Hello,

We make pneumatic components and sell them through automation dealers. Their customers build small clamping, pressing and lifting stations, and keep asking for a compact air cylinder whose stroke can be adjusted on the machine. We expect to sell 3,000 a year.

It drives both ways, 30 mm at full stroke. The user must be able to shorten the outward stroke by at least 20 mm, in steps of 0.2 mm or finer, from behind, with load and hoses in place. Resetting must not shift the home position. We need 345 N at 5 bar and 691 N at 10 bar, equal in both directions. It lifts 17 kg at 5 bar. Loads run on their own guides and land at up to 200 mm/s with 17 kg, or 500 mm/s with 2.5 kg.

Supply is filtered air at 1.5 to 10 bar, proof pressure 15 bar, temperature -20 to 70 °C.

It must fit existing brackets: M6 screws on a 34 mm square at either end, or M4 bolts right through, with a 22 mm locating hole, 4 mm deep. Both hoses arrive on one side, with G1/8 fittings. The load has an M6 screw reaching 12 mm into the rod, whose tip stands 7 mm in front of the body at home. Dealers stock two reed switches: a flat one (slot with 8.15 mm mouth, 9.4 mm under a single lip, 2.5 mm deep) and a round 4 mm one. Both must fit.

Room for the body is 50 mm wide, 55 mm high and 75 mm long, with 90 mm free behind it. Keep it below 550 g. Dealers should be able to change seals with ordinary workshop tools.

Works cost should stay under 35 euros, with little money tied up in tooling. We have turning, milling, honing, presses and a moulding shop, and regular suppliers for castings, profiles, forgings, sheet metal, plating, anodising, rubber and standard parts.

Regards,
Product manager

**Design reasoning**

## What the air must do

Lifting 17 kg takes 17 × 9.81 = 167 N. The 345 N asked for at 5 bar is about twice that, which leaves force for friction and acceleration.

At 5 bar, 345 N needs 690 mm² of piston area, on both sides. The landings carry ½ × 17 × 0.2² = 0.34 J, or ½ × 2.5 × 0.5² = 0.31 J, on top of the air's thrust. At 10 bar, with the load coming down, that thrust and weight total 858 N.

## Where to put an adjustable stop

| Option | Result |
|---|---|
| Single rod, stop screw in the rear cover | It stops the return, so home moves. With a 32 mm bore and 12 mm rod, the forces at 5 bar are also unequal: 402 N out, 345 N back |
| Through rod, plain stop nut on its tail | A 5 mm stroke needs thread 5 mm behind the cover. At full stroke that thread would run through the rod seal |
| Through rod, hollow stop sleeve | The sleeve is threaded at its far end and reaches forward over smooth rod. Chosen |

The rear rod stays smooth to 2 mm beyond the rear cover at full stroke. Its M10 × 1.25 thread starts 2.5 mm further back. The sleeve's 13 mm bore swallows 22 mm of smooth rod, so strokes from 30 down to 5 mm can be set. At 5 mm the bore's floor meets the rod's shoulder. A 0.2 mm step is a 58 degree turn.

Behind the body come 4 mm of boss, 30 of stroke, 5 of stop bumper, 37 of sleeve and 6 of lock nut: 82 mm. The sleeve has 15 mm of thread; 25 mm would take the tail to 92 mm, past the limit.

The rear boss ends flush with a 4 mm bracket plate. At 3 mm, as on the front cover, the 25.4 mm stop bumper would land on the bracket and leave 29 mm of stroke. So the two covers differ.

## Bore and rod

| Bore / rod | Area | Result |
|---|---|---|
| 25 / 10 | 412 mm² | 206 N at 5 bar: too weak |
| 32 / 12 | 691 mm² | 345 N and 691 N, both ways. Chosen |
| 40 / 16 | 1,056 mm² | Only 1 mm is left between the bore and the M6 threads on the 34 mm square |

In a 32 mm bore, a 16 mm rod would cut the force to 302 N.

## A body that fits the brackets

The section is 44 mm square, with a 6 mm rib for the ports. Carrying the rib's height all round would make the body 56 mm square. Flat switch slots run along three sides, and round ones beside the rib.

These lengthwise shapes suit an extrusion. Its die costs little beside a die-casting tool, and it saves milling undercut slots in every body. Aluminium also settles the mass: the body is about 160 g, and in steel it would be 465 g and take the cylinder to about 760 g.

The sides have only 3.5 mm between bore and slot floor, and the brackets own the corners, so there is no good place for cover screws. Each cover sits against a shoulder behind a 34 mm circlip, which dealers can remove with pliers. At 15 bar the cover pushes outward with 795 mm² × 1.5 MPa = 1.19 kN. The hardest landing, near 2.9 kN, is worse: 37 MPa on the 78 mm² of groove wall that the circlip covers.

The piston enters from the front. Its seal is 33 mm across when free, so a 33.2 mm relief carries it past the port's throat. The rear has no relief and keeps a wider shoulder for the stop's thrust.

Each 3 mm throat opens into a ring of space round the inner bumper, so air reaches the piston at rest. At 500 mm/s the air passes it at 691 × 500 / 7.07 = 49 m/s.

## Guiding the rod, stopping the load

The load has its own guide, so the rods run directly in the hard-anodised covers, on two lands 6.4 mm long, with their centres 52 mm apart. Bushes 12 mm long would stretch the body to 75.7 mm.

Air cushions are the other way to land softly. With 10 mm chambers in place of the bumpers the body would be 78.5 mm long, and the outward cushion would never engage at a short stroke. Rubber rings do the work instead. One has 354 mm² of face and is 3 mm thick. With a modulus of 13 MPa it acts as a 1,535 N/mm spring, and the 17 kg landing at 10 bar squeezes it 1.4 mm of the 1.5 mm available. Rubber stiffens as it is squeezed, so I expect about 1.1 mm and a peak near 2.9 kN, still to be tested.

At a shortened stroke, the white stop bumper lands on the rear cover instead. The thrust passes through the sleeve, the cover and the body's shoulder. An estimated blow of 2.3 kN puts about 35 MPa on the shoulder's 66 mm².

## Joining two rods through a piston

The rear rod's 9 mm pilot centres the magnet holder, the piston and the front rod. Its M8 × 1 stud is tightened to 12 N m, about 12 / (0.2 × 0.008) = 7.5 kN. That exceeds the 2.3 kN blow, so the joint stays shut. Threadlocker keeps it from turning when the stop is adjusted.

The price is a small seat: 7.5 kN on 33 mm² is about 230 MPa on aluminium, close to its yield. A landing's 2.9 kN, less 0.69 kN of thrust, can add up to 67 MPa and pass it.

## Pieces and processes

| Piece | Material | Process and what it asks |
|---|---|---|
| Body | Aluminium 6063-T6 | Extruded, machined, honed, hard anodised; constant section |
| Covers | Aluminium 6061-T6 | Turned, hard anodised; guide and seal grooves in one chucking |
| Piston, magnet holder | Aluminium 6061-T6 | Turned; non-magnetic |
| Rods | Steel C45 | Chromed 12 f7 bar, turned; running surface left as bought. Flats milled on the front rod, socket broached in the rear |
| Stop sleeve | Free-cutting steel 11SMnPb30 | Turned, tapped, hexagon milled, nickel plated |
| Inner bumpers | Nitrile rubber | Die-cut from sheet; flat ring, no mould to buy |
| Stop bumper | TPU | Injection moulded; 1 degree draft on the flange |

Bought parts are the circlips, seals, O-rings, lock nut and a bonded ferrite ring magnet. The magnet's rim runs 4 mm from the floors of the flat slots. The rubber seals are nitrile, for the air, grease and temperature range.

## Hoses, assembly and service

Two hoses reach the rib, from an outside 5/2 valve with throttles. The cylinder contains no wiring; switch leads leave along the slots.

1. Stack holder, magnet and sealed piston on the rear rod, then screw on the front rod.
2. Grease the bore and seals and slide the rods in from the front.
3. Fit the covers, the longer boss at the rear, with their seals and bumpers, then the circlips.
4. Press the stop bumper into the sleeve, screw the sleeve on and jam the nut against it.

For new rod, piston and cover seals, nut, sleeve, circlips and covers come off. The joint between the rods stays closed, with the static centre O-ring inside it.

## Check against the brief

The model that follows still lacks three things named below: the milder threadlocker, a less loaded seat under the rod shoulders and the check valve for lifting must be settled before release.

| Target | Verdict |
|---|---|
| 30 mm stroke, shortened by at least 20 | Met: 25 mm of adjustment |
| 0.2 mm steps, from behind | Met by the thread; load and hoses stay on, as nut and sleeve turn on the tail; repeatability under load to be tested |
| Home unmoved by resetting | Met: the magnet holder lands on the rear inner bumper, clear of the stop |
| 345 N and 691 N, equal | Met, before seal friction |
| Lift 17 kg at 5 bar | Met: 167 N of 345 N |
| Landings at 200 and 500 mm/s | To be tested |
| 1.5 to 10 bar, 15 bar proof, -20 to 70 °C | To be tested |
| Brackets at either end | Met: M6 threads and 5.2 mm through holes for M4 on the 34 mm square, and 22 mm bosses; the rear boss is flush with a 4 mm plate, which leaves the full 30 mm of stroke |
| G1/8, M6 rod end, 7 mm tip | Met, with 12 mm of full M6 thread; the tip is at 7 mm without air, and thrust and load can press it about 0.6 mm further in |
| Both switches | Slots fit: 8.15 mm mouth, 9.4 mm under the lip and 2.5 mm deep, or 4.2 mm round; switching to be tested |
| 50 × 55 mm, 75 mm body, 90 mm behind | Met: 44 × 50, 64.5 and 82 mm |
| Below 550 g | Met by estimate: 455 g |
| Seals changed with ordinary tools | Met for rod, piston and cover seals, with spanners and circlip pliers; missed for the centre O-ring, shut in the threadlocked joint. A medium-strength threadlocker, on the stud alone, must let spanner and hex key open it; its release without harm to the short spanner flats, and its hold while the stop is turned, have to be tested |
| 3,000 a year, under 35 euros, little tooling | Not costed: piece and tool prices must be worked out before release; the extruded body, bar-turned pieces and die-cut bumpers serve it, while the stop bumper still needs a small mould |

Weak spots:

- Home rests on rubber. It shifts about 345 / 1,535 = 0.2 mm between 5 and 10 bar. Whether the stations can bear that has to be asked of the product manager.
- The port floor leaves only about 0.7 mm of metal over the cover's seat. The proof test must cover it.
- The aluminium under the rod shoulders may settle; a wider seat or a lower torque must be worked out before release, and clamp force needs checking after cycling.
- Nothing holds the load when air is lost. For lifting, a bought pilot-operated check valve with a hand vent screws directly into the port that carries the load, and takes its pilot air from the other port's hose. It isn't in the model yet. Dealers would sell it as an accessory, at extra cost, if the product manager agrees, and the instructions must forbid lifting without it. Before the stop is reset or seals are changed, the load must be propped, the supply shut off and the air let out of both sides.
- The gap that the stop bumper closes can trap a finger, so the machine's guard must cover it.

design.py (build123d, millimetres) builds the pieces and their assembly, and ends with product, the parts list, where each made piece names the folder of its shop programs. Its other words: bodies: what moves as one, the first standing still; joins: how the copies of a body hold; joints: a tree, each at 0 in the pose drawn; after: joints that move first; holds_by: the pair that keeps a setting, or hand, or load; flexible: thin and springy; stops: copies that meet at the end of a range; order: each copy with the way it comes from, and how far; show: about six seconds of the product at work; stands: false if it is held, hung or bolted down; mounted: what a wall, door or bench holds; yearly: how many are made in a year; spec: the ratings, loads, sizes and flows of such a product; drives: what moves each axis; tools: tool points with their payload; tolerances: datums, sizes and fits that matter, by piece.

FILE: design.py
"""Compact double-acting air cylinder with a through rod and an adjustable stop: SDAJ 32 x 30, magnetic piston."""

from math import cos, radians, tan

from build123d import *


BORE = 32
STROKE = 30
ADJUSTMENT = 25  # how far the sleeve can shorten the stroke
SET_STROKE = 26  # where the sleeve stands
EDGE = 0.3  # broken edges and small lead-ins
FINE_EDGE = 0.2  # beside narrow shoulders
ROOT_R = 0.5  # in the corners of loaded grooves
DRILL_POINT = 140
TAP_LEAD = 1.5  # pitches that a form E bottoming tap runs past the full thread

# Body: the extruded section
SQUARE = 44
HEIGHT = 50
CORNER = 1.5
SECTION_R = 0.4
RIB_TOP_W, RIB_W, RIB_NECK_W = 15, 18.3, 16.6
RIB_NECK_H, RIB_EAVE_H = 1.6, 2.4
SLOT_MOUTH, SLOT_W, SLOT_DEPTH, SLOT_LIP, SLOT_FIN = 17.8, 20.3, 2.5, 1.2, 1.5
C_SLOT_MOUTH, C_SLOT_SPACING = 2.7, 21
C_SLOT_D, C_SLOT_DEPTH = 4.2, 2.4  # C-slots for round 4 mm switches

# Body: the machined features
BODY_L = 34.5 + STROKE
SEAT_D = 34  # the covers' seats
LEAD_IN_L, LEAD_IN = 1.1, 0.4  # 20 degree cones that ease the seals in, at the mouth and again behind the circlip groove
ENTRY_D, ENTRY_DEPTH = 33.2, 11.2  # the piston goes in from the front, where this relief carries its seal clear of the throat
CLIP_GROOVE_D, CLIP_GROOVE_W, CLIP_LAND = 35.7, 1.7, 2.6  # DIN 472 groove, 1.6 H13 wide once anodised, and edge margin for a 34 bore
MOUNT_SPACING, MOUNT_HOLE_D = 34, 5.2
MOUNT_THREAD, MOUNT_PITCH, MOUNT_THREAD_DEPTH = 6, 1, 16  # M6 from both ends
MOUNT_CBORE_D, MOUNT_CBORE_DEPTH = 8.2, 5.5
PORT_INSET = 9.5
PORT_THREAD, PORT_PITCH = 9.728, 0.907
PORT_THREAD_DEPTH = 7.4
PORT_DRILL_D, PORT_DEPTH = 8.8, 10.2
PORT_MOUTH_D = 10.2  # 90 degree countersink
THROAT_D = 3

# Rods
ROD_D = 12
ROD_BAR_D = ROD_D - 0.03  # piston-rod bar 12 f7, sold ground, hard chromed 20 um and polished
ROD_OUT = 7  # retracted tip to the body
TIP_CHAMFER = 0.8
FLATS_AF, FLATS_L = 10, 3  # for a 10 mm spanner
TIP_THREAD, TIP_PITCH, TIP_THREAD_DEPTH, TIP_DRILL_DEPTH = 6, 1, 12, 16  # M6 for the load
PILOT_D, PILOT_PLAY, PILOT_ENTRY, PILOT_SEAT_DEPTH = 9, 0.03, 2.5, 3  # centres piston and front rod
STUD_THREAD, STUD_PITCH, STUD_L = 8, 1, 12  # M8 x 1 joins the rods
STUD_RELIEF_D, STUD_RELIEF_W = 6.7, 2.5
STUD_TAP_DEPTH, STUD_DRILL_DEPTH = 16.5, 19.5
ADJUST_THREAD, ADJUST_PITCH = 10, 1.25  # M10 x 1.25
ADJUST_RELIEF_D, ADJUST_RELIEF_W = 8.2, 2.5
CHROME_OVERRUN = 2  # keeps the rear wiper on the chrome at full stroke
THREAD_CHAMFER = 0.8
SOCKET_AF, SOCKET_DEPTH = 5, 6  # an ISO 2936 5 mm key holds the rear rod by its end
SOCKET_DRILL_D, SOCKET_DRILL_DEPTH = 5.1, 8  # the broach's pilot and chip room
CENTRE_D, CENTRE_ANGLE = 6.2, 60  # the socket's mouth, which is also the centre for turning

# Covers
BOSS_D, BOSS_H, BOSS_R = 22 - 0.05, 3, 0.8  # the locating boss is 22 0/-0.05 once anodised
REAR_BOSS_H = 4  # flush with a 4 mm bracket plate, which would otherwise shorten the stroke
BOSS_ROOT_R = 1
FLANGE_D, FLANGE_T = SEAT_D - 0.1, 3.9  # 0.05 of play in the seat and 0.15 behind the circlip once cover and body are anodised
CLIP_STACK_BAND = 0.05  # plus or minus, on the faces that leave the circlip its room
FLANGE_EDGE = 0.1  # leaves the face that bears on the body's shoulder wide
GUIDE_D = ROD_D + 0.06  # 12 F8 once anodised
WIPER_HOLE_D, WIPER_HOLE_L = 13.5, 2  # this wall keeps the rod seal in and takes the stop's blow
ROD_SEAL_D, ROD_SEAL_W, ROD_SEAL_GROOVE_W, WIPER_L = 18, 3.6, 4, 0.85
LIP_PRELOAD = 0.25  # how far the rod seal's lips are pressed back
SQUEEZE = 0.2  # of every O-ring's cord
COVER_RING_ID, COVER_CORD, COVER_GROOVE_W = 32, 1, 1.4
CUSHION_D, CUSHION_T = 26, 3  # the inner bumpers, 80 Shore A; they bulge into the air gallery round them
NOSE_D, NOSE_L = 15, 1.5  # carries the bumper, which stands 1.5 proud and gives 1.1 under the rated landing at 10 bar
CUSHION_GRIP, NOSE_LIP_D, NOSE_LIP_L = 0.5, 15.6, 0.4  # the undersize of the bumper's hole, and the lip that bites into it
CLIP_T, CLIP_BACK_W, CLIP_OFFSET = 1.5, 3.3, 0.7  # DIN 472 34 x 1.5
CLIP_LUG_D, CLIP_LUG_CIRCLE, CLIP_LUG_ANGLE, CLIP_EYE_D = 5.2, 30, 30, 2.5

# Piston group
PISTON_D, PISTON_L = BORE - 0.5, 6
PISTON_GROOVE_D, PISTON_GROOVE_W = 24, 3.2
PISTON_SEAL_W, PISTON_SEAL_H, PISTON_SEAL_WAIST = 3, 4.5, 1.8
MAGNET_D, MAGNET_HOLE_D, MAGNET_T, MAGNET_PLAY = 31, 21, 4, 0.2
CENTRE_CORD, PISTON_POCKET_L = 1.5, 2  # the O-ring between piston and pilot

# Adjustable stop
STOP_D, STOP_T = 25.4, 5
STOP_HOLE_D, STOP_DRAFT = 12.4, 1
STOP_SEAT_D, STOP_SEAT_DEPTH, STOP_SPIGOT_L = 18, 4.5, 4
STOP_GRIP, STOP_LIP_D, STOP_LIP_L = 0.3, 17.4, 1.5  # the spigot's oversize, and the lip that bites into it
STOP_RELIEF_D = 13.5  # keeps the squeezed spigot off the rod
SLEEVE_D, SLEEVE_L = 25, 37
SLEEVE_AF, SLEEVE_HEX_L = 22, 8  # for a 22 mm spanner; the flats run out in a 45 degree cone
SLEEVE_CORNERS_D, SLEEVE_END_R = 24.6, 1
SLEEVE_BORE_D, SLEEVE_BORE_DEPTH = 13, ADJUSTMENT + CHROME_OVERRUN - STOP_T  # passes over the chromed rod until its floor meets the shoulder
NUT_AF, NUT_T, NUT_CHAMFER_ANGLE = 17, 6, 30  # JIS B 1181 type 3

ROD_TURN, SLEEVE_TURN, NUT_TURN = 62, 43, 46

# Sizes that follow
HALF = SQUARE / 2
RIB_TOP = HEIGHT - HALF
PORT_PLACES = (PORT_INSET, BODY_L - PORT_INSET)
PORT_TAP_DEPTH = PORT_THREAD_DEPTH + TAP_LEAD * PORT_PITCH
MOUNT_TAP_DEPTH = MOUNT_THREAD_DEPTH + TAP_LEAD * MOUNT_PITCH
TIP_TAP_DEPTH = TIP_THREAD_DEPTH + TAP_LEAD * TIP_PITCH
CLIP_DEPTH = CLIP_LAND + CLIP_GROOVE_W
SEAT_DEPTH = CLIP_DEPTH + FLANGE_T
FLANGE_FROM, FLANGE_TO = BOSS_H + CLIP_DEPTH, BOSS_H + SEAT_DEPTH
COVER_L = FLANGE_TO + NOSE_L
COVER_GROOVE_D = SEAT_D - 2 * COVER_CORD * (1 - SQUEEZE)
COVER_GROOVE_FROM = (FLANGE_FROM + FLANGE_TO - COVER_GROOVE_W) / 2
CUSHION_HOLE_D = NOSE_D - CUSHION_GRIP
PISTON_GROOVE_FROM = (PISTON_L - PISTON_GROOVE_W) / 2
PISTON_POCKET_D = PILOT_D + 2 * CENTRE_CORD * (1 - SQUEEZE)
HOLDER_L = BODY_L - STROKE - 2 * (SEAT_DEPTH + CUSHION_T) - PISTON_L
HUB_D, HUB_L = MAGNET_HOLE_D - MAGNET_PLAY, MAGNET_T + MAGNET_PLAY
PILOT_L = HOLDER_L + PISTON_L + PILOT_ENTRY
ADJUST_L = STOP_T + SLEEVE_L + NUT_T - CHROME_OVERRUN
RUN_OUT = (SLEEVE_D - SLEEVE_AF) / 2
SLEEVE_ROUND_L = SLEEVE_L - SLEEVE_HEX_L - RUN_OUT

# Places along the bore, from the body's front face, with the rod retracted
SHOULDER_X = BODY_L - SEAT_DEPTH - CUSHION_T
HOLDER_X = SHOULDER_X - HOLDER_L
PISTON_X = HOLDER_X - PISTON_L
STOP_X = BODY_L + REAR_BOSS_H + SET_STROKE
SLEEVE_X = STOP_X + STOP_T
NUT_X = SLEEVE_X + SLEEVE_L
FRONT_ROD_L = ROD_OUT + PISTON_X
REAR_CHROME_L = BODY_L + REAR_BOSS_H + STROKE + CHROME_OVERRUN - SHOULDER_X
REAR_ROD_END = REAR_CHROME_L + ADJUST_L
STUD_END = -PILOT_L - STUD_L

STANDING = (Align.CENTER, Align.CENTER, Align.MIN)
CUT = Mode.SUBTRACT


def disc(d, z, length, mode=Mode.ADD):
    """A round step or bore on the axis, from z upward."""
    with Locations((0, 0, z)):
        Cylinder(d / 2, length, align=STANDING, mode=mode)


def taper(d_low, d_high, z, length, mode=Mode.ADD):
    """A cone on the axis, from z upward."""
    with Locations((0, 0, z)):
        Cone(d_low / 2, d_high / 2, length, align=STANDING, mode=mode)


def groove(root_d, outer_d, z, width, root_r=0):
    """A groove round the outside, from z upward."""
    with BuildSketch(Plane.XZ, mode=Mode.PRIVATE) as section:
        with Locations((root_d / 2, z)):
            Rectangle((outer_d - root_d) / 2, width, align=Align.MIN)
        if root_r:
            fillet(section.vertices().group_by(Axis.X)[0], root_r)
    revolve(section.sketch, Axis.Z, mode=CUT)


def point_length(d, angle=DRILL_POINT):
    return d / 2 / tan(radians(angle / 2))


def drilled(d, depth):
    """A blind hole from z = 0 upward that ends in the drill's point."""
    disc(d, 0, depth, CUT)
    taper(d, 0, depth, point_length(d), CUT)


def rims(piece, *wanted):
    """The circular edges of the given (diameter, z)."""
    circles = piece.edges().filter_by(GeomType.CIRCLE)
    return [e for e in circles for d, z in wanted if abs(2 * e.radius - d) + (e.arc_center - Vector(0, 0, z)).length < 1e-4]


def body_section():
    """The outline of the extrusion, with the port rib toward +y."""
    with BuildSketch(mode=Mode.PRIVATE) as section:
        Rectangle(SQUARE, SQUARE)
        chamfer(section.vertices(), CORNER)
        flank = [(RIB_NECK_W / 2, HALF), (RIB_NECK_W / 2, HALF + RIB_NECK_H), (RIB_W / 2, HALF + RIB_EAVE_H), (RIB_TOP_W / 2, RIB_TOP)]
        Polygon(*flank, *[(-x, y) for x, y in reversed(flank)], align=None)
        outward = (Align.MIN, Align.CENTER)
        with PolarLocations(HALF - SLOT_DEPTH, 3, start_angle=180, angular_range=270):
            Rectangle(SLOT_DEPTH, SLOT_MOUTH, align=outward, mode=CUT)
            Rectangle(SLOT_DEPTH - SLOT_LIP, SLOT_W, align=outward, mode=CUT)
            Rectangle(SLOT_DEPTH, SLOT_FIN, align=outward)
        with Locations((0, HALF - C_SLOT_DEPTH)), GridLocations(C_SLOT_SPACING, 0, 2, 1):
            Circle(C_SLOT_D / 2, mode=CUT)
            Rectangle(C_SLOT_MOUTH, C_SLOT_DEPTH, align=(Align.CENTER, Align.MIN), mode=CUT)
        fillet(section.vertices(), SECTION_R)
    return section.sketch


def make_body():
    """z = 0 is the front face, where the piston goes in; the rear seat keeps a wide shoulder for the stop's thrust."""
    ends = (Plane.XY, Plane((0, 0, BODY_L), x_dir=(-1, 0, 0), z_dir=(0, 0, -1)))
    with BuildPart() as body:
        extrude(body_section(), BODY_L)
        chamfer([e for face in body.faces().filter_by(Plane.XY) for e in face.edges()], EDGE)
        Hole(BORE / 2)
        with Locations(*ends):
            disc(SEAT_D, 0, SEAT_DEPTH, CUT)
            disc(CLIP_GROOVE_D, CLIP_LAND, CLIP_GROOVE_W, CUT)
            for depth in (0, CLIP_DEPTH):
                taper(SEAT_D + 2 * LEAD_IN, SEAT_D, depth, LEAD_IN_L, CUT)
            with GridLocations(MOUNT_SPACING, MOUNT_SPACING, 2, 2):
                disc(MOUNT_CBORE_D, 0, MOUNT_CBORE_DEPTH, CUT)
                disc(MOUNT_THREAD, 0, MOUNT_TAP_DEPTH, CUT)
        disc(ENTRY_D, 0, ENTRY_DEPTH, CUT)
        taper(ENTRY_D, BORE, ENTRY_DEPTH, LEAD_IN_L, CUT)
        taper(BORE, BORE + 2 * FINE_EDGE, BODY_L - SEAT_DEPTH - FINE_EDGE, FINE_EDGE, CUT)
        with GridLocations(MOUNT_SPACING, MOUNT_SPACING, 2, 2):
            Hole(MOUNT_HOLE_D / 2)
        with Locations(*[Plane((0, RIB_TOP, z), z_dir=(0, -1, 0)) for z in PORT_PLACES]):
            disc(PORT_THREAD, 0, PORT_TAP_DEPTH, CUT)
            taper(PORT_MOUTH_D, PORT_DRILL_D, 0, (PORT_MOUTH_D - PORT_DRILL_D) / 2, CUT)
            disc(PORT_DRILL_D, 0, PORT_DEPTH, CUT)
            disc(THROAT_D, 0, RIB_TOP, CUT)
    return body.part


def make_front_cover(boss_h=BOSS_H):
    """z = 0 is the face of the front cover's locating boss; a longer boss reaches below it."""
    face = BOSS_H - boss_h
    with BuildPart() as cover:
        disc(BOSS_D, face, FLANGE_FROM - face)
        disc(FLANGE_D, FLANGE_FROM, FLANGE_T)
        disc(NOSE_D, FLANGE_TO, NOSE_L)
        disc(NOSE_LIP_D, COVER_L - NOSE_LIP_L, NOSE_LIP_L)
        groove(COVER_GROOVE_D, FLANGE_D, COVER_GROOVE_FROM, COVER_GROOVE_W)
        Hole(GUIDE_D / 2)
        disc(WIPER_HOLE_D, face, WIPER_HOLE_L - face, CUT)
        disc(ROD_SEAL_D, WIPER_HOLE_L, ROD_SEAL_GROOVE_W, CUT)
        fillet(rims(cover, (BOSS_D, face)), BOSS_R)
        fillet(rims(cover, (BOSS_D, FLANGE_FROM)), BOSS_ROOT_R)
        fillet(rims(cover, (ROD_SEAL_D, WIPER_HOLE_L), (ROD_SEAL_D, WIPER_HOLE_L + ROD_SEAL_GROOVE_W)), ROOT_R)
        chamfer(rims(cover, (GUIDE_D, COVER_L)), EDGE)
        chamfer(rims(cover, (NOSE_LIP_D, COVER_L), (FLANGE_D, FLANGE_FROM), (WIPER_HOLE_D, face)), FINE_EDGE)
        chamfer(rims(cover, (FLANGE_D, FLANGE_TO)), FLANGE_EDGE)
    return cover.part


def make_rear_cover():
    """The front cover with a longer boss; seal, guide and flange keep their places."""
    return make_front_cover(REAR_BOSS_H)


def make_inner_bumper():
    with BuildPart() as bumper:
        disc(CUSHION_D, 0, CUSHION_T)
        Hole(CUSHION_HOLE_D / 2)
    return bumper.part


def make_front_rod():
    """z = 0 is the tip that takes the load; the flats face along x."""
    with BuildPart() as rod:
        disc(ROD_BAR_D, 0, FRONT_ROD_L)
        drilled(TIP_THREAD - TIP_PITCH, TIP_DRILL_DEPTH)
        disc(TIP_THREAD, 0, TIP_TAP_DEPTH, CUT)
        with Locations(Plane((0, 0, FRONT_ROD_L), z_dir=(0, 0, -1))):
            drilled(STUD_THREAD - STUD_PITCH, STUD_DRILL_DEPTH)
            disc(STUD_THREAD, 0, STUD_TAP_DEPTH, CUT)
            disc(PILOT_D, 0, PILOT_SEAT_DEPTH, CUT)
        chamfer(rims(rod, (ROD_BAR_D, 0)), TIP_CHAMFER)
        chamfer(rims(rod, (TIP_THREAD, 0), (PILOT_D, FRONT_ROD_L)), EDGE)
        chamfer(rims(rod, (ROD_BAR_D, FRONT_ROD_L)), FINE_EDGE)
        with PolarLocations(FLATS_AF / 2, 2):
            Box(ROD_D, ROD_D, FLATS_L, align=(Align.MIN, Align.CENTER, Align.MIN), mode=CUT)
    return rod.part


def make_rear_rod():
    """z = 0 is the shoulder that bears on the magnet holder."""
    with BuildPart() as rod:
        disc(STUD_THREAD, STUD_END, STUD_L)
        disc(PILOT_D - PILOT_PLAY, -PILOT_L, PILOT_L)
        disc(ROD_BAR_D, 0, REAR_CHROME_L - LEAD_IN_L)
        taper(ROD_BAR_D, ROD_BAR_D - 2 * LEAD_IN, REAR_CHROME_L - LEAD_IN_L, LEAD_IN_L)
        disc(ADJUST_THREAD, REAR_CHROME_L, ADJUST_L)
        groove(STUD_RELIEF_D, STUD_THREAD, -PILOT_L - STUD_RELIEF_W, STUD_RELIEF_W, ROOT_R)
        groove(ADJUST_RELIEF_D, ADJUST_THREAD, REAR_CHROME_L, ADJUST_RELIEF_W, ROOT_R)
        chamfer(rims(rod, (STUD_THREAD, STUD_END), (ADJUST_THREAD, REAR_ROD_END)), THREAD_CHAMFER)
        chamfer(rims(rod, (PILOT_D - PILOT_PLAY, -PILOT_L)), EDGE)
        chamfer(rims(rod, (ROD_BAR_D, 0)), FINE_EDGE)
        tail = Plane((0, 0, REAR_ROD_END), x_dir=(1, 0, 0), z_dir=(0, 0, -1))
        with Locations(tail):
            drilled(SOCKET_DRILL_D, SOCKET_DRILL_DEPTH)
            taper(CENTRE_D, 0, 0, point_length(CENTRE_D, CENTRE_ANGLE), CUT)
        with BuildSketch(tail):
            RegularPolygon(SOCKET_AF / 2, 6, major_radius=False)
        extrude(amount=SOCKET_DEPTH, mode=CUT)
    return rod.part


def make_piston():
    """z = 0 is the face toward the front rod."""
    with BuildPart() as piston:
        disc(PISTON_D, 0, PISTON_L)
        groove(PISTON_GROOVE_D, PISTON_D, PISTON_GROOVE_FROM, PISTON_GROOVE_W)
        Hole(PILOT_D / 2)
        disc(PISTON_POCKET_D, PISTON_L - PISTON_POCKET_L, PISTON_POCKET_L, CUT)
        chamfer(rims(piston, (PISTON_D, 0), (PISTON_D, PISTON_L), (PISTON_POCKET_D, PISTON_L), (PILOT_D, 0)), EDGE)
        chamfer(rims(piston, (PILOT_D, PISTON_L - PISTON_POCKET_L)), FINE_EDGE)
    return piston.part


def make_magnet_holder():
    """z = 0 is the end of the hub, which bears on the piston."""
    with BuildPart() as holder:
        disc(HUB_D, 0, HUB_L)
        disc(PISTON_D, HUB_L, HOLDER_L - HUB_L)
        Hole(PILOT_D / 2)
        chamfer(rims(holder, (HUB_D, 0), (PISTON_D, HUB_L), (PISTON_D, HOLDER_L), (PILOT_D, 0), (PILOT_D, HOLDER_L)), EDGE)
    return holder.part


def make_stop_sleeve():
    """z = 0 is the mouth; two of the flats face along x."""
    with BuildPart() as sleeve:
        disc(SLEEVE_D, 0, SLEEVE_ROUND_L)
        disc(SLEEVE_CORNERS_D, SLEEVE_ROUND_L, RUN_OUT + SLEEVE_HEX_L)
        fillet(rims(sleeve, (SLEEVE_CORNERS_D, SLEEVE_L)), SLEEVE_END_R)
        with BuildSketch(Plane.XY.offset(SLEEVE_ROUND_L)):
            Circle(SLEEVE_D)
            RegularPolygon(SLEEVE_AF / 2, 6, major_radius=False, rotation=30, mode=CUT)
        extrude(amount=RUN_OUT + SLEEVE_HEX_L, mode=CUT)
        taper(SLEEVE_D, SLEEVE_AF - 2 * EDGE, SLEEVE_ROUND_L, RUN_OUT + EDGE)
        Hole(ADJUST_THREAD / 2)
        disc(SLEEVE_BORE_D, 0, SLEEVE_BORE_DEPTH, CUT)
        disc(STOP_LIP_D, 0, STOP_SEAT_DEPTH, CUT)
        disc(STOP_SEAT_D, STOP_LIP_L, STOP_SEAT_DEPTH - STOP_LIP_L, CUT)
        chamfer(rims(sleeve, (SLEEVE_D, 0), (STOP_LIP_D, 0), (ADJUST_THREAD, SLEEVE_L)), EDGE)
    return sleeve.part


def make_stop_bumper():
    """z = 0 is the face that lands on the rear cover; the mould parts at the back of the flange."""
    draft = 2 * tan(radians(STOP_DRAFT))
    length = STOP_T + STOP_SPIGOT_L
    face_d, mouth_d = STOP_D - draft * STOP_T, STOP_HOLE_D + draft * STOP_T
    with BuildPart() as bumper:
        taper(face_d, STOP_D, 0, STOP_T)
        disc(STOP_SEAT_D + STOP_GRIP, STOP_T, STOP_SPIGOT_L)
        taper(mouth_d, STOP_HOLE_D, 0, STOP_T, CUT)
        taper(STOP_RELIEF_D, STOP_RELIEF_D + draft * STOP_SPIGOT_L, STOP_T, STOP_SPIGOT_L, CUT)
        chamfer(rims(bumper, (STOP_SEAT_D + STOP_GRIP, length)), LEAD_IN)
        fillet(rims(bumper, (face_d, 0), (mouth_d, 0)), EDGE)
    return bumper.part


def make_lock_nut():
    corners = NUT_AF / cos(radians(30))
    face = NUT_AF - 2 * EDGE
    drop = (corners - face) / 2 * tan(radians(NUT_CHAMFER_ANGLE))
    with BuildPart() as nut:
        with BuildSketch():
            RegularPolygon(corners / 2, 6, rotation=30)
        extrude(amount=NUT_T)
        with BuildSketch(Plane.XZ):
            Polygon((face / 2, 0), (corners - face / 2, 0), (corners - face / 2, 2 * drop), align=None)
            Polygon((face / 2, NUT_T), (corners - face / 2, NUT_T - 2 * drop), (corners - face / 2, NUT_T), align=None)
        revolve(axis=Axis.Z, mode=CUT)
        Hole(ADJUST_THREAD / 2)
        chamfer(rims(nut, (ADJUST_THREAD, 0), (ADJUST_THREAD, NUT_T)), EDGE)
    return nut.part


def make_circlip():
    """As it sits in its groove, with the gap toward -y."""
    gap = CLIP_GROOVE_D * tan(radians(CLIP_LUG_ANGLE))
    with BuildPart() as clip:
        with BuildSketch():
            Circle(CLIP_GROOVE_D / 2)
            with Locations((0, -CLIP_OFFSET)):
                Circle(CLIP_GROOVE_D / 2 - CLIP_BACK_W + CLIP_OFFSET, mode=CUT)
            Polygon((0, 0), (-gap, -CLIP_GROOVE_D), (gap, -CLIP_GROOVE_D), align=None, mode=CUT)
            with PolarLocations(CLIP_LUG_CIRCLE / 2, 2, 270 - CLIP_LUG_ANGLE, 2 * CLIP_LUG_ANGLE, endpoint=True):
                Circle(CLIP_LUG_D / 2)
                Circle(CLIP_EYE_D / 2, mode=CUT)
        extrude(amount=CLIP_T)
    return clip.part


def make_rod_seal():
    """A U-cup with a wiper, its lips drawn free; z = 0 is the heel, and the cup opens toward the air."""
    inner, outer, web = ROD_D / 2, ROD_SEAL_D / 2, ROD_SEAL_W / 2
    middle = (inner + outer) / 2
    lip, wiper, relief = 0.8, 0.5, 0.15
    with BuildPart() as seal:
        with BuildSketch(Plane.XZ):
            Polygon(
                (inner - LIP_PRELOAD, -WIPER_L), (inner - LIP_PRELOAD + wiper, -WIPER_L), (WIPER_HOLE_D / 2, 0),
                (outer - ROOT_R, 0), (outer, ROOT_R), (outer, web), (outer + LIP_PRELOAD, ROD_SEAL_W - EDGE), (outer + LIP_PRELOAD - lip, ROD_SEAL_W),
                (middle + EDGE, web), (middle - EDGE, web),
                (inner - LIP_PRELOAD + lip, ROD_SEAL_W), (inner - LIP_PRELOAD, ROD_SEAL_W - EDGE), (inner + relief, web), (inner + relief, 0),
                align=None,
            )
        revolve(axis=Axis.Z)
    return seal.part


def make_piston_seal():
    """Two beads and a springy waist, drawn free; z = 0 is its middle."""
    with BuildPart() as seal:
        with BuildSketch(Plane.XZ):
            with Locations(((PISTON_GROOVE_D + PISTON_SEAL_H) / 2, 0)):
                Rectangle(PISTON_SEAL_H - PISTON_SEAL_WAIST, PISTON_SEAL_WAIST)
                with GridLocations(PISTON_SEAL_H - PISTON_SEAL_WAIST, 0, 2, 1):
                    SlotOverall(PISTON_SEAL_W, PISTON_SEAL_WAIST, rotation=90)
        revolve(axis=Axis.Z)
    return seal.part


def make_cover_o_ring():
    with BuildPart() as ring:
        Torus((COVER_RING_ID + COVER_CORD) / 2, COVER_CORD / 2)
    return ring.part


def make_centre_o_ring():
    with BuildPart() as ring:
        Torus((PILOT_D + CENTRE_CORD) / 2, CENTRE_CORD / 2)
    return ring.part


def make_magnet():
    with BuildPart() as magnet:
        disc(MAGNET_D, 0, MAGNET_T)
        Hole(MAGNET_HOLE_D / 2)
        chamfer(magnet.edges().filter_by(GeomType.CIRCLE), EDGE)
    return magnet.part


def on_axis(x):
    return [x, 0, HALF]


def from_front(x, turn=0):
    """On the bore's axis, x behind the front face, with the piece's z pointing to the rear."""
    return Location(on_axis(x), (0, 90, 90 - turn))


def both_ends(depth):
    """So deep in the front and in the rear end of the body, with the piece's z pointing inward."""
    return [from_front(depth), Location(on_axis(BODY_L - depth), (0, -90, -90))]


FRONT, REAR = [-1, 0, 0], [1, 0, 0]
DEGREES_A_MM = 360 / ADJUST_PITCH
BACKED_OFF = (STROKE - SET_STROKE) * DEGREES_A_MM
SCREWED_IN = BACKED_OFF - ADJUSTMENT * DEGREES_A_MM
HALF_STROKE = BACKED_OFF - STROKE / 2 * DEGREES_A_MM
RATED_N, PEAK_N = 345, 691  # 5 and 10 bar on the ring between bore and rod


def thread(male, d, pitch, z_from, z_to):
    return {"male": male, "d": d, "pitch": pitch, "from": [0, 0, z_from], "to": [0, 0, z_to]}


def cover_steps(n, cover, outward, inward):
    return [
        {"put": [cover]},
        {"put": [f"Rod seal-{n}"], "from": outward, "travel": 10},
        {"put": [f"Cover O-ring-{n}"], "from": inward, "travel": 12},
        {"put": [f"Inner bumper-{n}"], "from": inward, "travel": 10},
    ]


product = {
    "name": "Compact adjustable-stroke pneumatic cylinder SDAJ 32 x 30",
    "yearly": 3000,
    "pieces": {
        "Body": {"folder": "body", "material": "aluminium 6063-T6", "finish": "aluminium"},
        "Front cover": {"folder": "front_cover", "material": "aluminium 6061-T6", "finish": "aluminium"},
        "Rear cover": {"folder": "rear_cover", "material": "aluminium 6061-T6", "finish": "aluminium"},
        "Inner bumper": {"folder": "inner_bumper", "material": "rubber NBR", "finish": "black rubber"},
        # Both rods keep the chrome that their bar is sold with; the machined ends are oiled.
        "Front rod": {"folder": "front_rod", "material": "steel C45", "finish": "chrome", "threads": [
            thread(False, TIP_THREAD, TIP_PITCH, 0, TIP_THREAD_DEPTH),
            thread(False, STUD_THREAD, STUD_PITCH, FRONT_ROD_L - PILOT_SEAT_DEPTH, FRONT_ROD_L - STUD_TAP_DEPTH)]},
        "Rear rod": {"folder": "rear_rod", "material": "steel C45", "finish": "chrome", "threads": [
            thread(True, STUD_THREAD, STUD_PITCH, STUD_END, -PILOT_L - STUD_RELIEF_W),
            thread(True, ADJUST_THREAD, ADJUST_PITCH, REAR_ROD_END, REAR_CHROME_L + ADJUST_RELIEF_W)]},
        "Piston": {"folder": "piston", "material": "aluminium 6061-T6", "finish": "aluminium"},
        "Magnet holder": {"folder": "magnet_holder", "material": "aluminium 6061-T6", "finish": "aluminium"},
        "Stop sleeve": {"folder": "stop_sleeve", "material": "free-cutting steel 11SMnPb30", "finish": "nickel", "threads": [
            thread(False, ADJUST_THREAD, ADJUST_PITCH, SLEEVE_L, SLEEVE_BORE_DEPTH)]},
        "Stop bumper": {"folder": "stop_bumper", "material": "TPU", "finish": "white plastic"},
        "Lock nut": {"bought": "thin hexagon nut JIS B 1181 type 3 M10x1.25, nickel plated", "material": "steel", "finish": "nickel", "grams": 8,
                     "threads": [thread(False, ADJUST_THREAD, ADJUST_PITCH, 0, NUT_T)]},
        "Circlip": {"bought": "internal circlip DIN 472 34x1.5, phosphated", "material": "spring steel", "finish": "blackened steel", "grams": 3, "flexible": True},
        "Rod seal": {"bought": "pneumatic rod lip seal with wiper 12x18x3.6, NBR 85", "material": "rubber NBR", "finish": "black rubber", "grams": 0.6},
        "Piston seal": {"bought": "double-acting pneumatic piston seal 32x24x3, NBR", "material": "rubber NBR", "finish": "black rubber", "grams": 1.2},
        "Cover O-ring": {"bought": f"ORING {COVER_RING_ID}x{COVER_CORD}", "material": "rubber NBR"},
        "Centre O-ring": {"bought": f"ORING {PILOT_D}x{CENTRE_CORD}", "material": "rubber NBR"},
        "Magnet": {"bought": "plastic-bonded ferrite ring magnet 31x21x4, axially magnetised", "material": "ferrite", "finish": "#4a3f3a plastic", "grams": 6},
    },
    "bodies": {
        "barrel": ["Body-1"],
        "rod": ["Front rod-1", "Rear rod-1", "Piston-1", "Piston seal-1", "Centre O-ring-1", "Magnet-1", "Magnet holder-1"],
        "stop": ["Stop sleeve-1", "Stop bumper-1"],
        "nut": ["Lock nut-1"],
    },
    "joins": [
        ["Inner bumper-1", "Front cover-1", "press"],
        ["Inner bumper-2", "Rear cover-1", "press"],
        ["Stop bumper-1", "Stop sleeve-1", "press"],
        ["Front rod-1", "Rear rod-1", "glue"],  # screwed to 12 N m between flats and socket, which clamps piston and holder; the glue is high-strength threadlocker on stud and pilot
    ],
    "joints": [
        # Air drives the slide; the round rod is also free to spin without end.
        {"name": "stroke", "type": "turn-slide", "on": "barrel", "moves": "rod", "at": on_axis(PISTON_X), "axis": FRONT,
         "range": [0, STROKE], "after": {"lock": BACKED_OFF, "adjust": BACKED_OFF}},
        # The nut is locked to 15 N m against a second spanner on the sleeve.
        # Sleeve and nut are given their working range; turned further out, they come off the rod's end
        {"name": "adjust", "type": "screw", "on": "rod", "moves": "stop", "at": on_axis(NUT_X), "axis": REAR, "pitch": ADJUST_PITCH,
         "range": [SCREWED_IN, BACKED_OFF], "after": {"lock": BACKED_OFF}, "holds_by": ["Lock nut-1", "Stop sleeve-1"]},
        {"name": "lock", "type": "screw", "on": "rod", "moves": "nut", "at": on_axis(NUT_X), "axis": REAR, "pitch": ADJUST_PITCH,
         "range": [SCREWED_IN, BACKED_OFF], "after": {"adjust": SCREWED_IN}, "holds_by": ["Lock nut-1", "Stop sleeve-1"]},
    ],
    "stops": [
        {"joint": "stroke.slide", "at": 0, "between": ["Magnet holder-1", "Inner bumper-2"]},
        {"joint": "stroke.slide", "at": STROKE, "between": ["Piston-1", "Inner bumper-1"]},
        {"joint": "stroke.slide", "at": STROKE, "between": ["Stop bumper-1", "Rear cover-1"]},
        {"joint": "adjust", "at": SCREWED_IN, "between": ["Stop sleeve-1", "Rear rod-1"]},
    ],
    # Supply: air at 1.5 to 10 bar from the machine's 5/2 valve; the rear port extends, the front port retracts. Nothing is electric.
    "drives": [{"joint": "stroke.slide", "by": ["Body-1", "Piston-1"], "rated": RATED_N, "peak": PEAK_N, "speed": 500, "brake": False}],
    # The bumpers take 0.35 J on top of the full thrust: the whole payload lands at up to 200 mm/s, and 2.5 kg at the top speed.
    "tools": [{"on": "Front rod-1", "at": on_axis(-ROD_OUT), "payload_kg": 17}],
    # Bore, rod guides and all seals are greased for life as they go in.
    "order": [
        {"put": ["Body-1"]},
        {"group": "piston", "steps": [
            {"put": ["Piston-1"]},
            {"put": ["Piston seal-1"], "from": FRONT, "travel": 10},
            {"put": ["Centre O-ring-1"], "from": REAR, "travel": 10},
        ]},
        {"group": "rod", "steps": [
            {"put": ["Rear rod-1"]},
            {"put": ["Magnet holder-1"], "from": FRONT, "travel": 30},
            {"put": ["Magnet-1"], "from": FRONT, "travel": 30},
            {"put": ["@piston"], "from": FRONT, "travel": 25},
            {"put": ["Front rod-1"], "from": FRONT, "travel": 20},
        ]},
        {"put": ["@rod"], "from": FRONT, "travel": 150},
        {"group": "front cover", "steps": cover_steps(1, "Front cover-1", FRONT, REAR)},
        {"put": ["@front cover"], "from": FRONT, "travel": 25},
        {"put": ["Circlip-1"], "from": FRONT, "travel": 15},
        {"group": "rear cover", "steps": cover_steps(2, "Rear cover-1", REAR, FRONT)},
        {"put": ["@rear cover"], "from": REAR, "travel": 100},
        {"put": ["Circlip-2"], "from": REAR, "travel": 90},
        {"group": "stop", "steps": [
            {"put": ["Stop sleeve-1"]},
            {"put": ["Stop bumper-1"], "from": FRONT, "travel": 10},
        ]},
        {"put": ["@stop"], "from": REAR, "travel": 60},
        {"put": ["Lock nut-1"], "from": REAR, "travel": 15},
    ],
    "show": [
        {"move": {"stroke.slide": SET_STROKE}, "seconds": 1.1},
        {"move": {"stroke.slide": 0}, "seconds": 0.9},
        {"move": {"lock": BACKED_OFF}, "seconds": 0.4},
        {"move": {"adjust": BACKED_OFF}, "seconds": 0.4},
        {"move": {"stroke.slide": STROKE}, "seconds": 0.9},
        {"move": {"stroke.slide": 0}, "seconds": 0.8},
        {"move": {"adjust": HALF_STROKE}, "seconds": 0.6},
        {"move": {"lock": HALF_STROKE}, "seconds": 0.5},
        {"move": {"stroke.slide": STROKE / 2}, "seconds": 0.5},
        {"move": {"stroke.slide": 0}, "seconds": 0.5},
    ],
    # Bolted into a machine, whose guard must cover the gap that the white bumper closes.
    "stands": False,
    "mounted": ["Body-1"],
    "tolerances": {
        "Body": {"features": [
            {"at": [0, -(SEAT_D + CLIP_GROOVE_D) / 4, BODY_L - CLIP_LAND], "place": CLIP_STACK_BAND},
            {"at": [0, -(SEAT_D + CLIP_GROOVE_D) / 4, CLIP_LAND], "place": CLIP_STACK_BAND},
            {"at": [0, -(ENTRY_D + SEAT_D) / 4, SEAT_DEPTH], "place": CLIP_STACK_BAND}]},
        "Front cover": {"features": [{"at": [BORE / 2, 0, FLANGE_FROM], "place": CLIP_STACK_BAND}]},
        "Rear cover": {"features": [{"at": [BORE / 2, 0, FLANGE_FROM], "place": CLIP_STACK_BAND}]},
    },
    "spec": {
        "size": [ROD_OUT + SHOULDER_X + REAR_ROD_END, SQUARE, HEIGHT],
        "grams": 455,
        "mates": [["Body-1", "G1/8"], ["Body-1", "M6"], ["Body-1", f"holes {MOUNT_SPACING}"], ["Front rod-1", "M6"]],
        "work": [{"drive": "stroke.slide", "by": "fluid", "out": "stroke.slide", "travel": STROKE, "newtons": 0.7 * RATED_N, "rated": RATED_N}],
        "loads": [
            {"in": "Body-1", "bar": 15},  # proof pressure
            {"on": "Front rod-1", "newtons": PEAK_N, "way": REAR, "at": on_axis(-ROD_OUT)},
            {"on": "Stop sleeve-1", "newtons": PEAK_N, "way": REAR, "at": on_axis(SLEEVE_X)},
        ],
        "flows": [
            {"of": "air", "bar": 10, "in": [x, 0, HEIGHT - 1], "out": [x, 0, HALF - (BORE + CUSHION_D) / 4], "bore": 2.5} for x in PORT_PLACES
        ],
    },
}

if __name__ == "__main__":
    front, rear = both_ends(-BOSS_H)
    circlip, rod_seal = make_circlip(), make_rod_seal()
    cover_o_ring, inner_bumper = make_cover_o_ring(), make_inner_bumper()
    assembly = Compound(children=[
        from_front(0) * make_body(),  # Body-1
        front * make_front_cover(),  # Front cover-1
        rear * make_rear_cover(),  # Rear cover-1
        *[place * circlip for place in both_ends(CLIP_DEPTH - CLIP_T)],  # Circlip
        *[place * rod_seal for place in both_ends(WIPER_HOLE_L - BOSS_H)],  # Rod seal
        *[place * cover_o_ring for place in both_ends((CLIP_DEPTH + SEAT_DEPTH) / 2)],  # Cover O-ring
        *[place * inner_bumper for place in both_ends(SEAT_DEPTH)],  # Inner bumper
        from_front(-ROD_OUT, ROD_TURN) * make_front_rod(),  # Front rod-1
        from_front(PISTON_X) * make_piston(),  # Piston-1
        from_front(PISTON_X + PISTON_L / 2) * make_piston_seal(),  # Piston seal-1
        from_front(HOLDER_X - PISTON_POCKET_L / 2) * make_centre_o_ring(),  # Centre O-ring-1
        from_front(HOLDER_X) * make_magnet(),  # Magnet-1
        from_front(HOLDER_X) * make_magnet_holder(),  # Magnet holder-1
        from_front(SHOULDER_X) * make_rear_rod(),  # Rear rod-1
        from_front(STOP_X) * make_stop_bumper(),  # Stop bumper-1
        from_front(SLEEVE_X, SLEEVE_TURN) * make_stop_sleeve(),  # Stop sleeve-1
        from_front(NUT_X, NUT_TURN) * make_lock_nut(),  # Lock nut-1
    ])
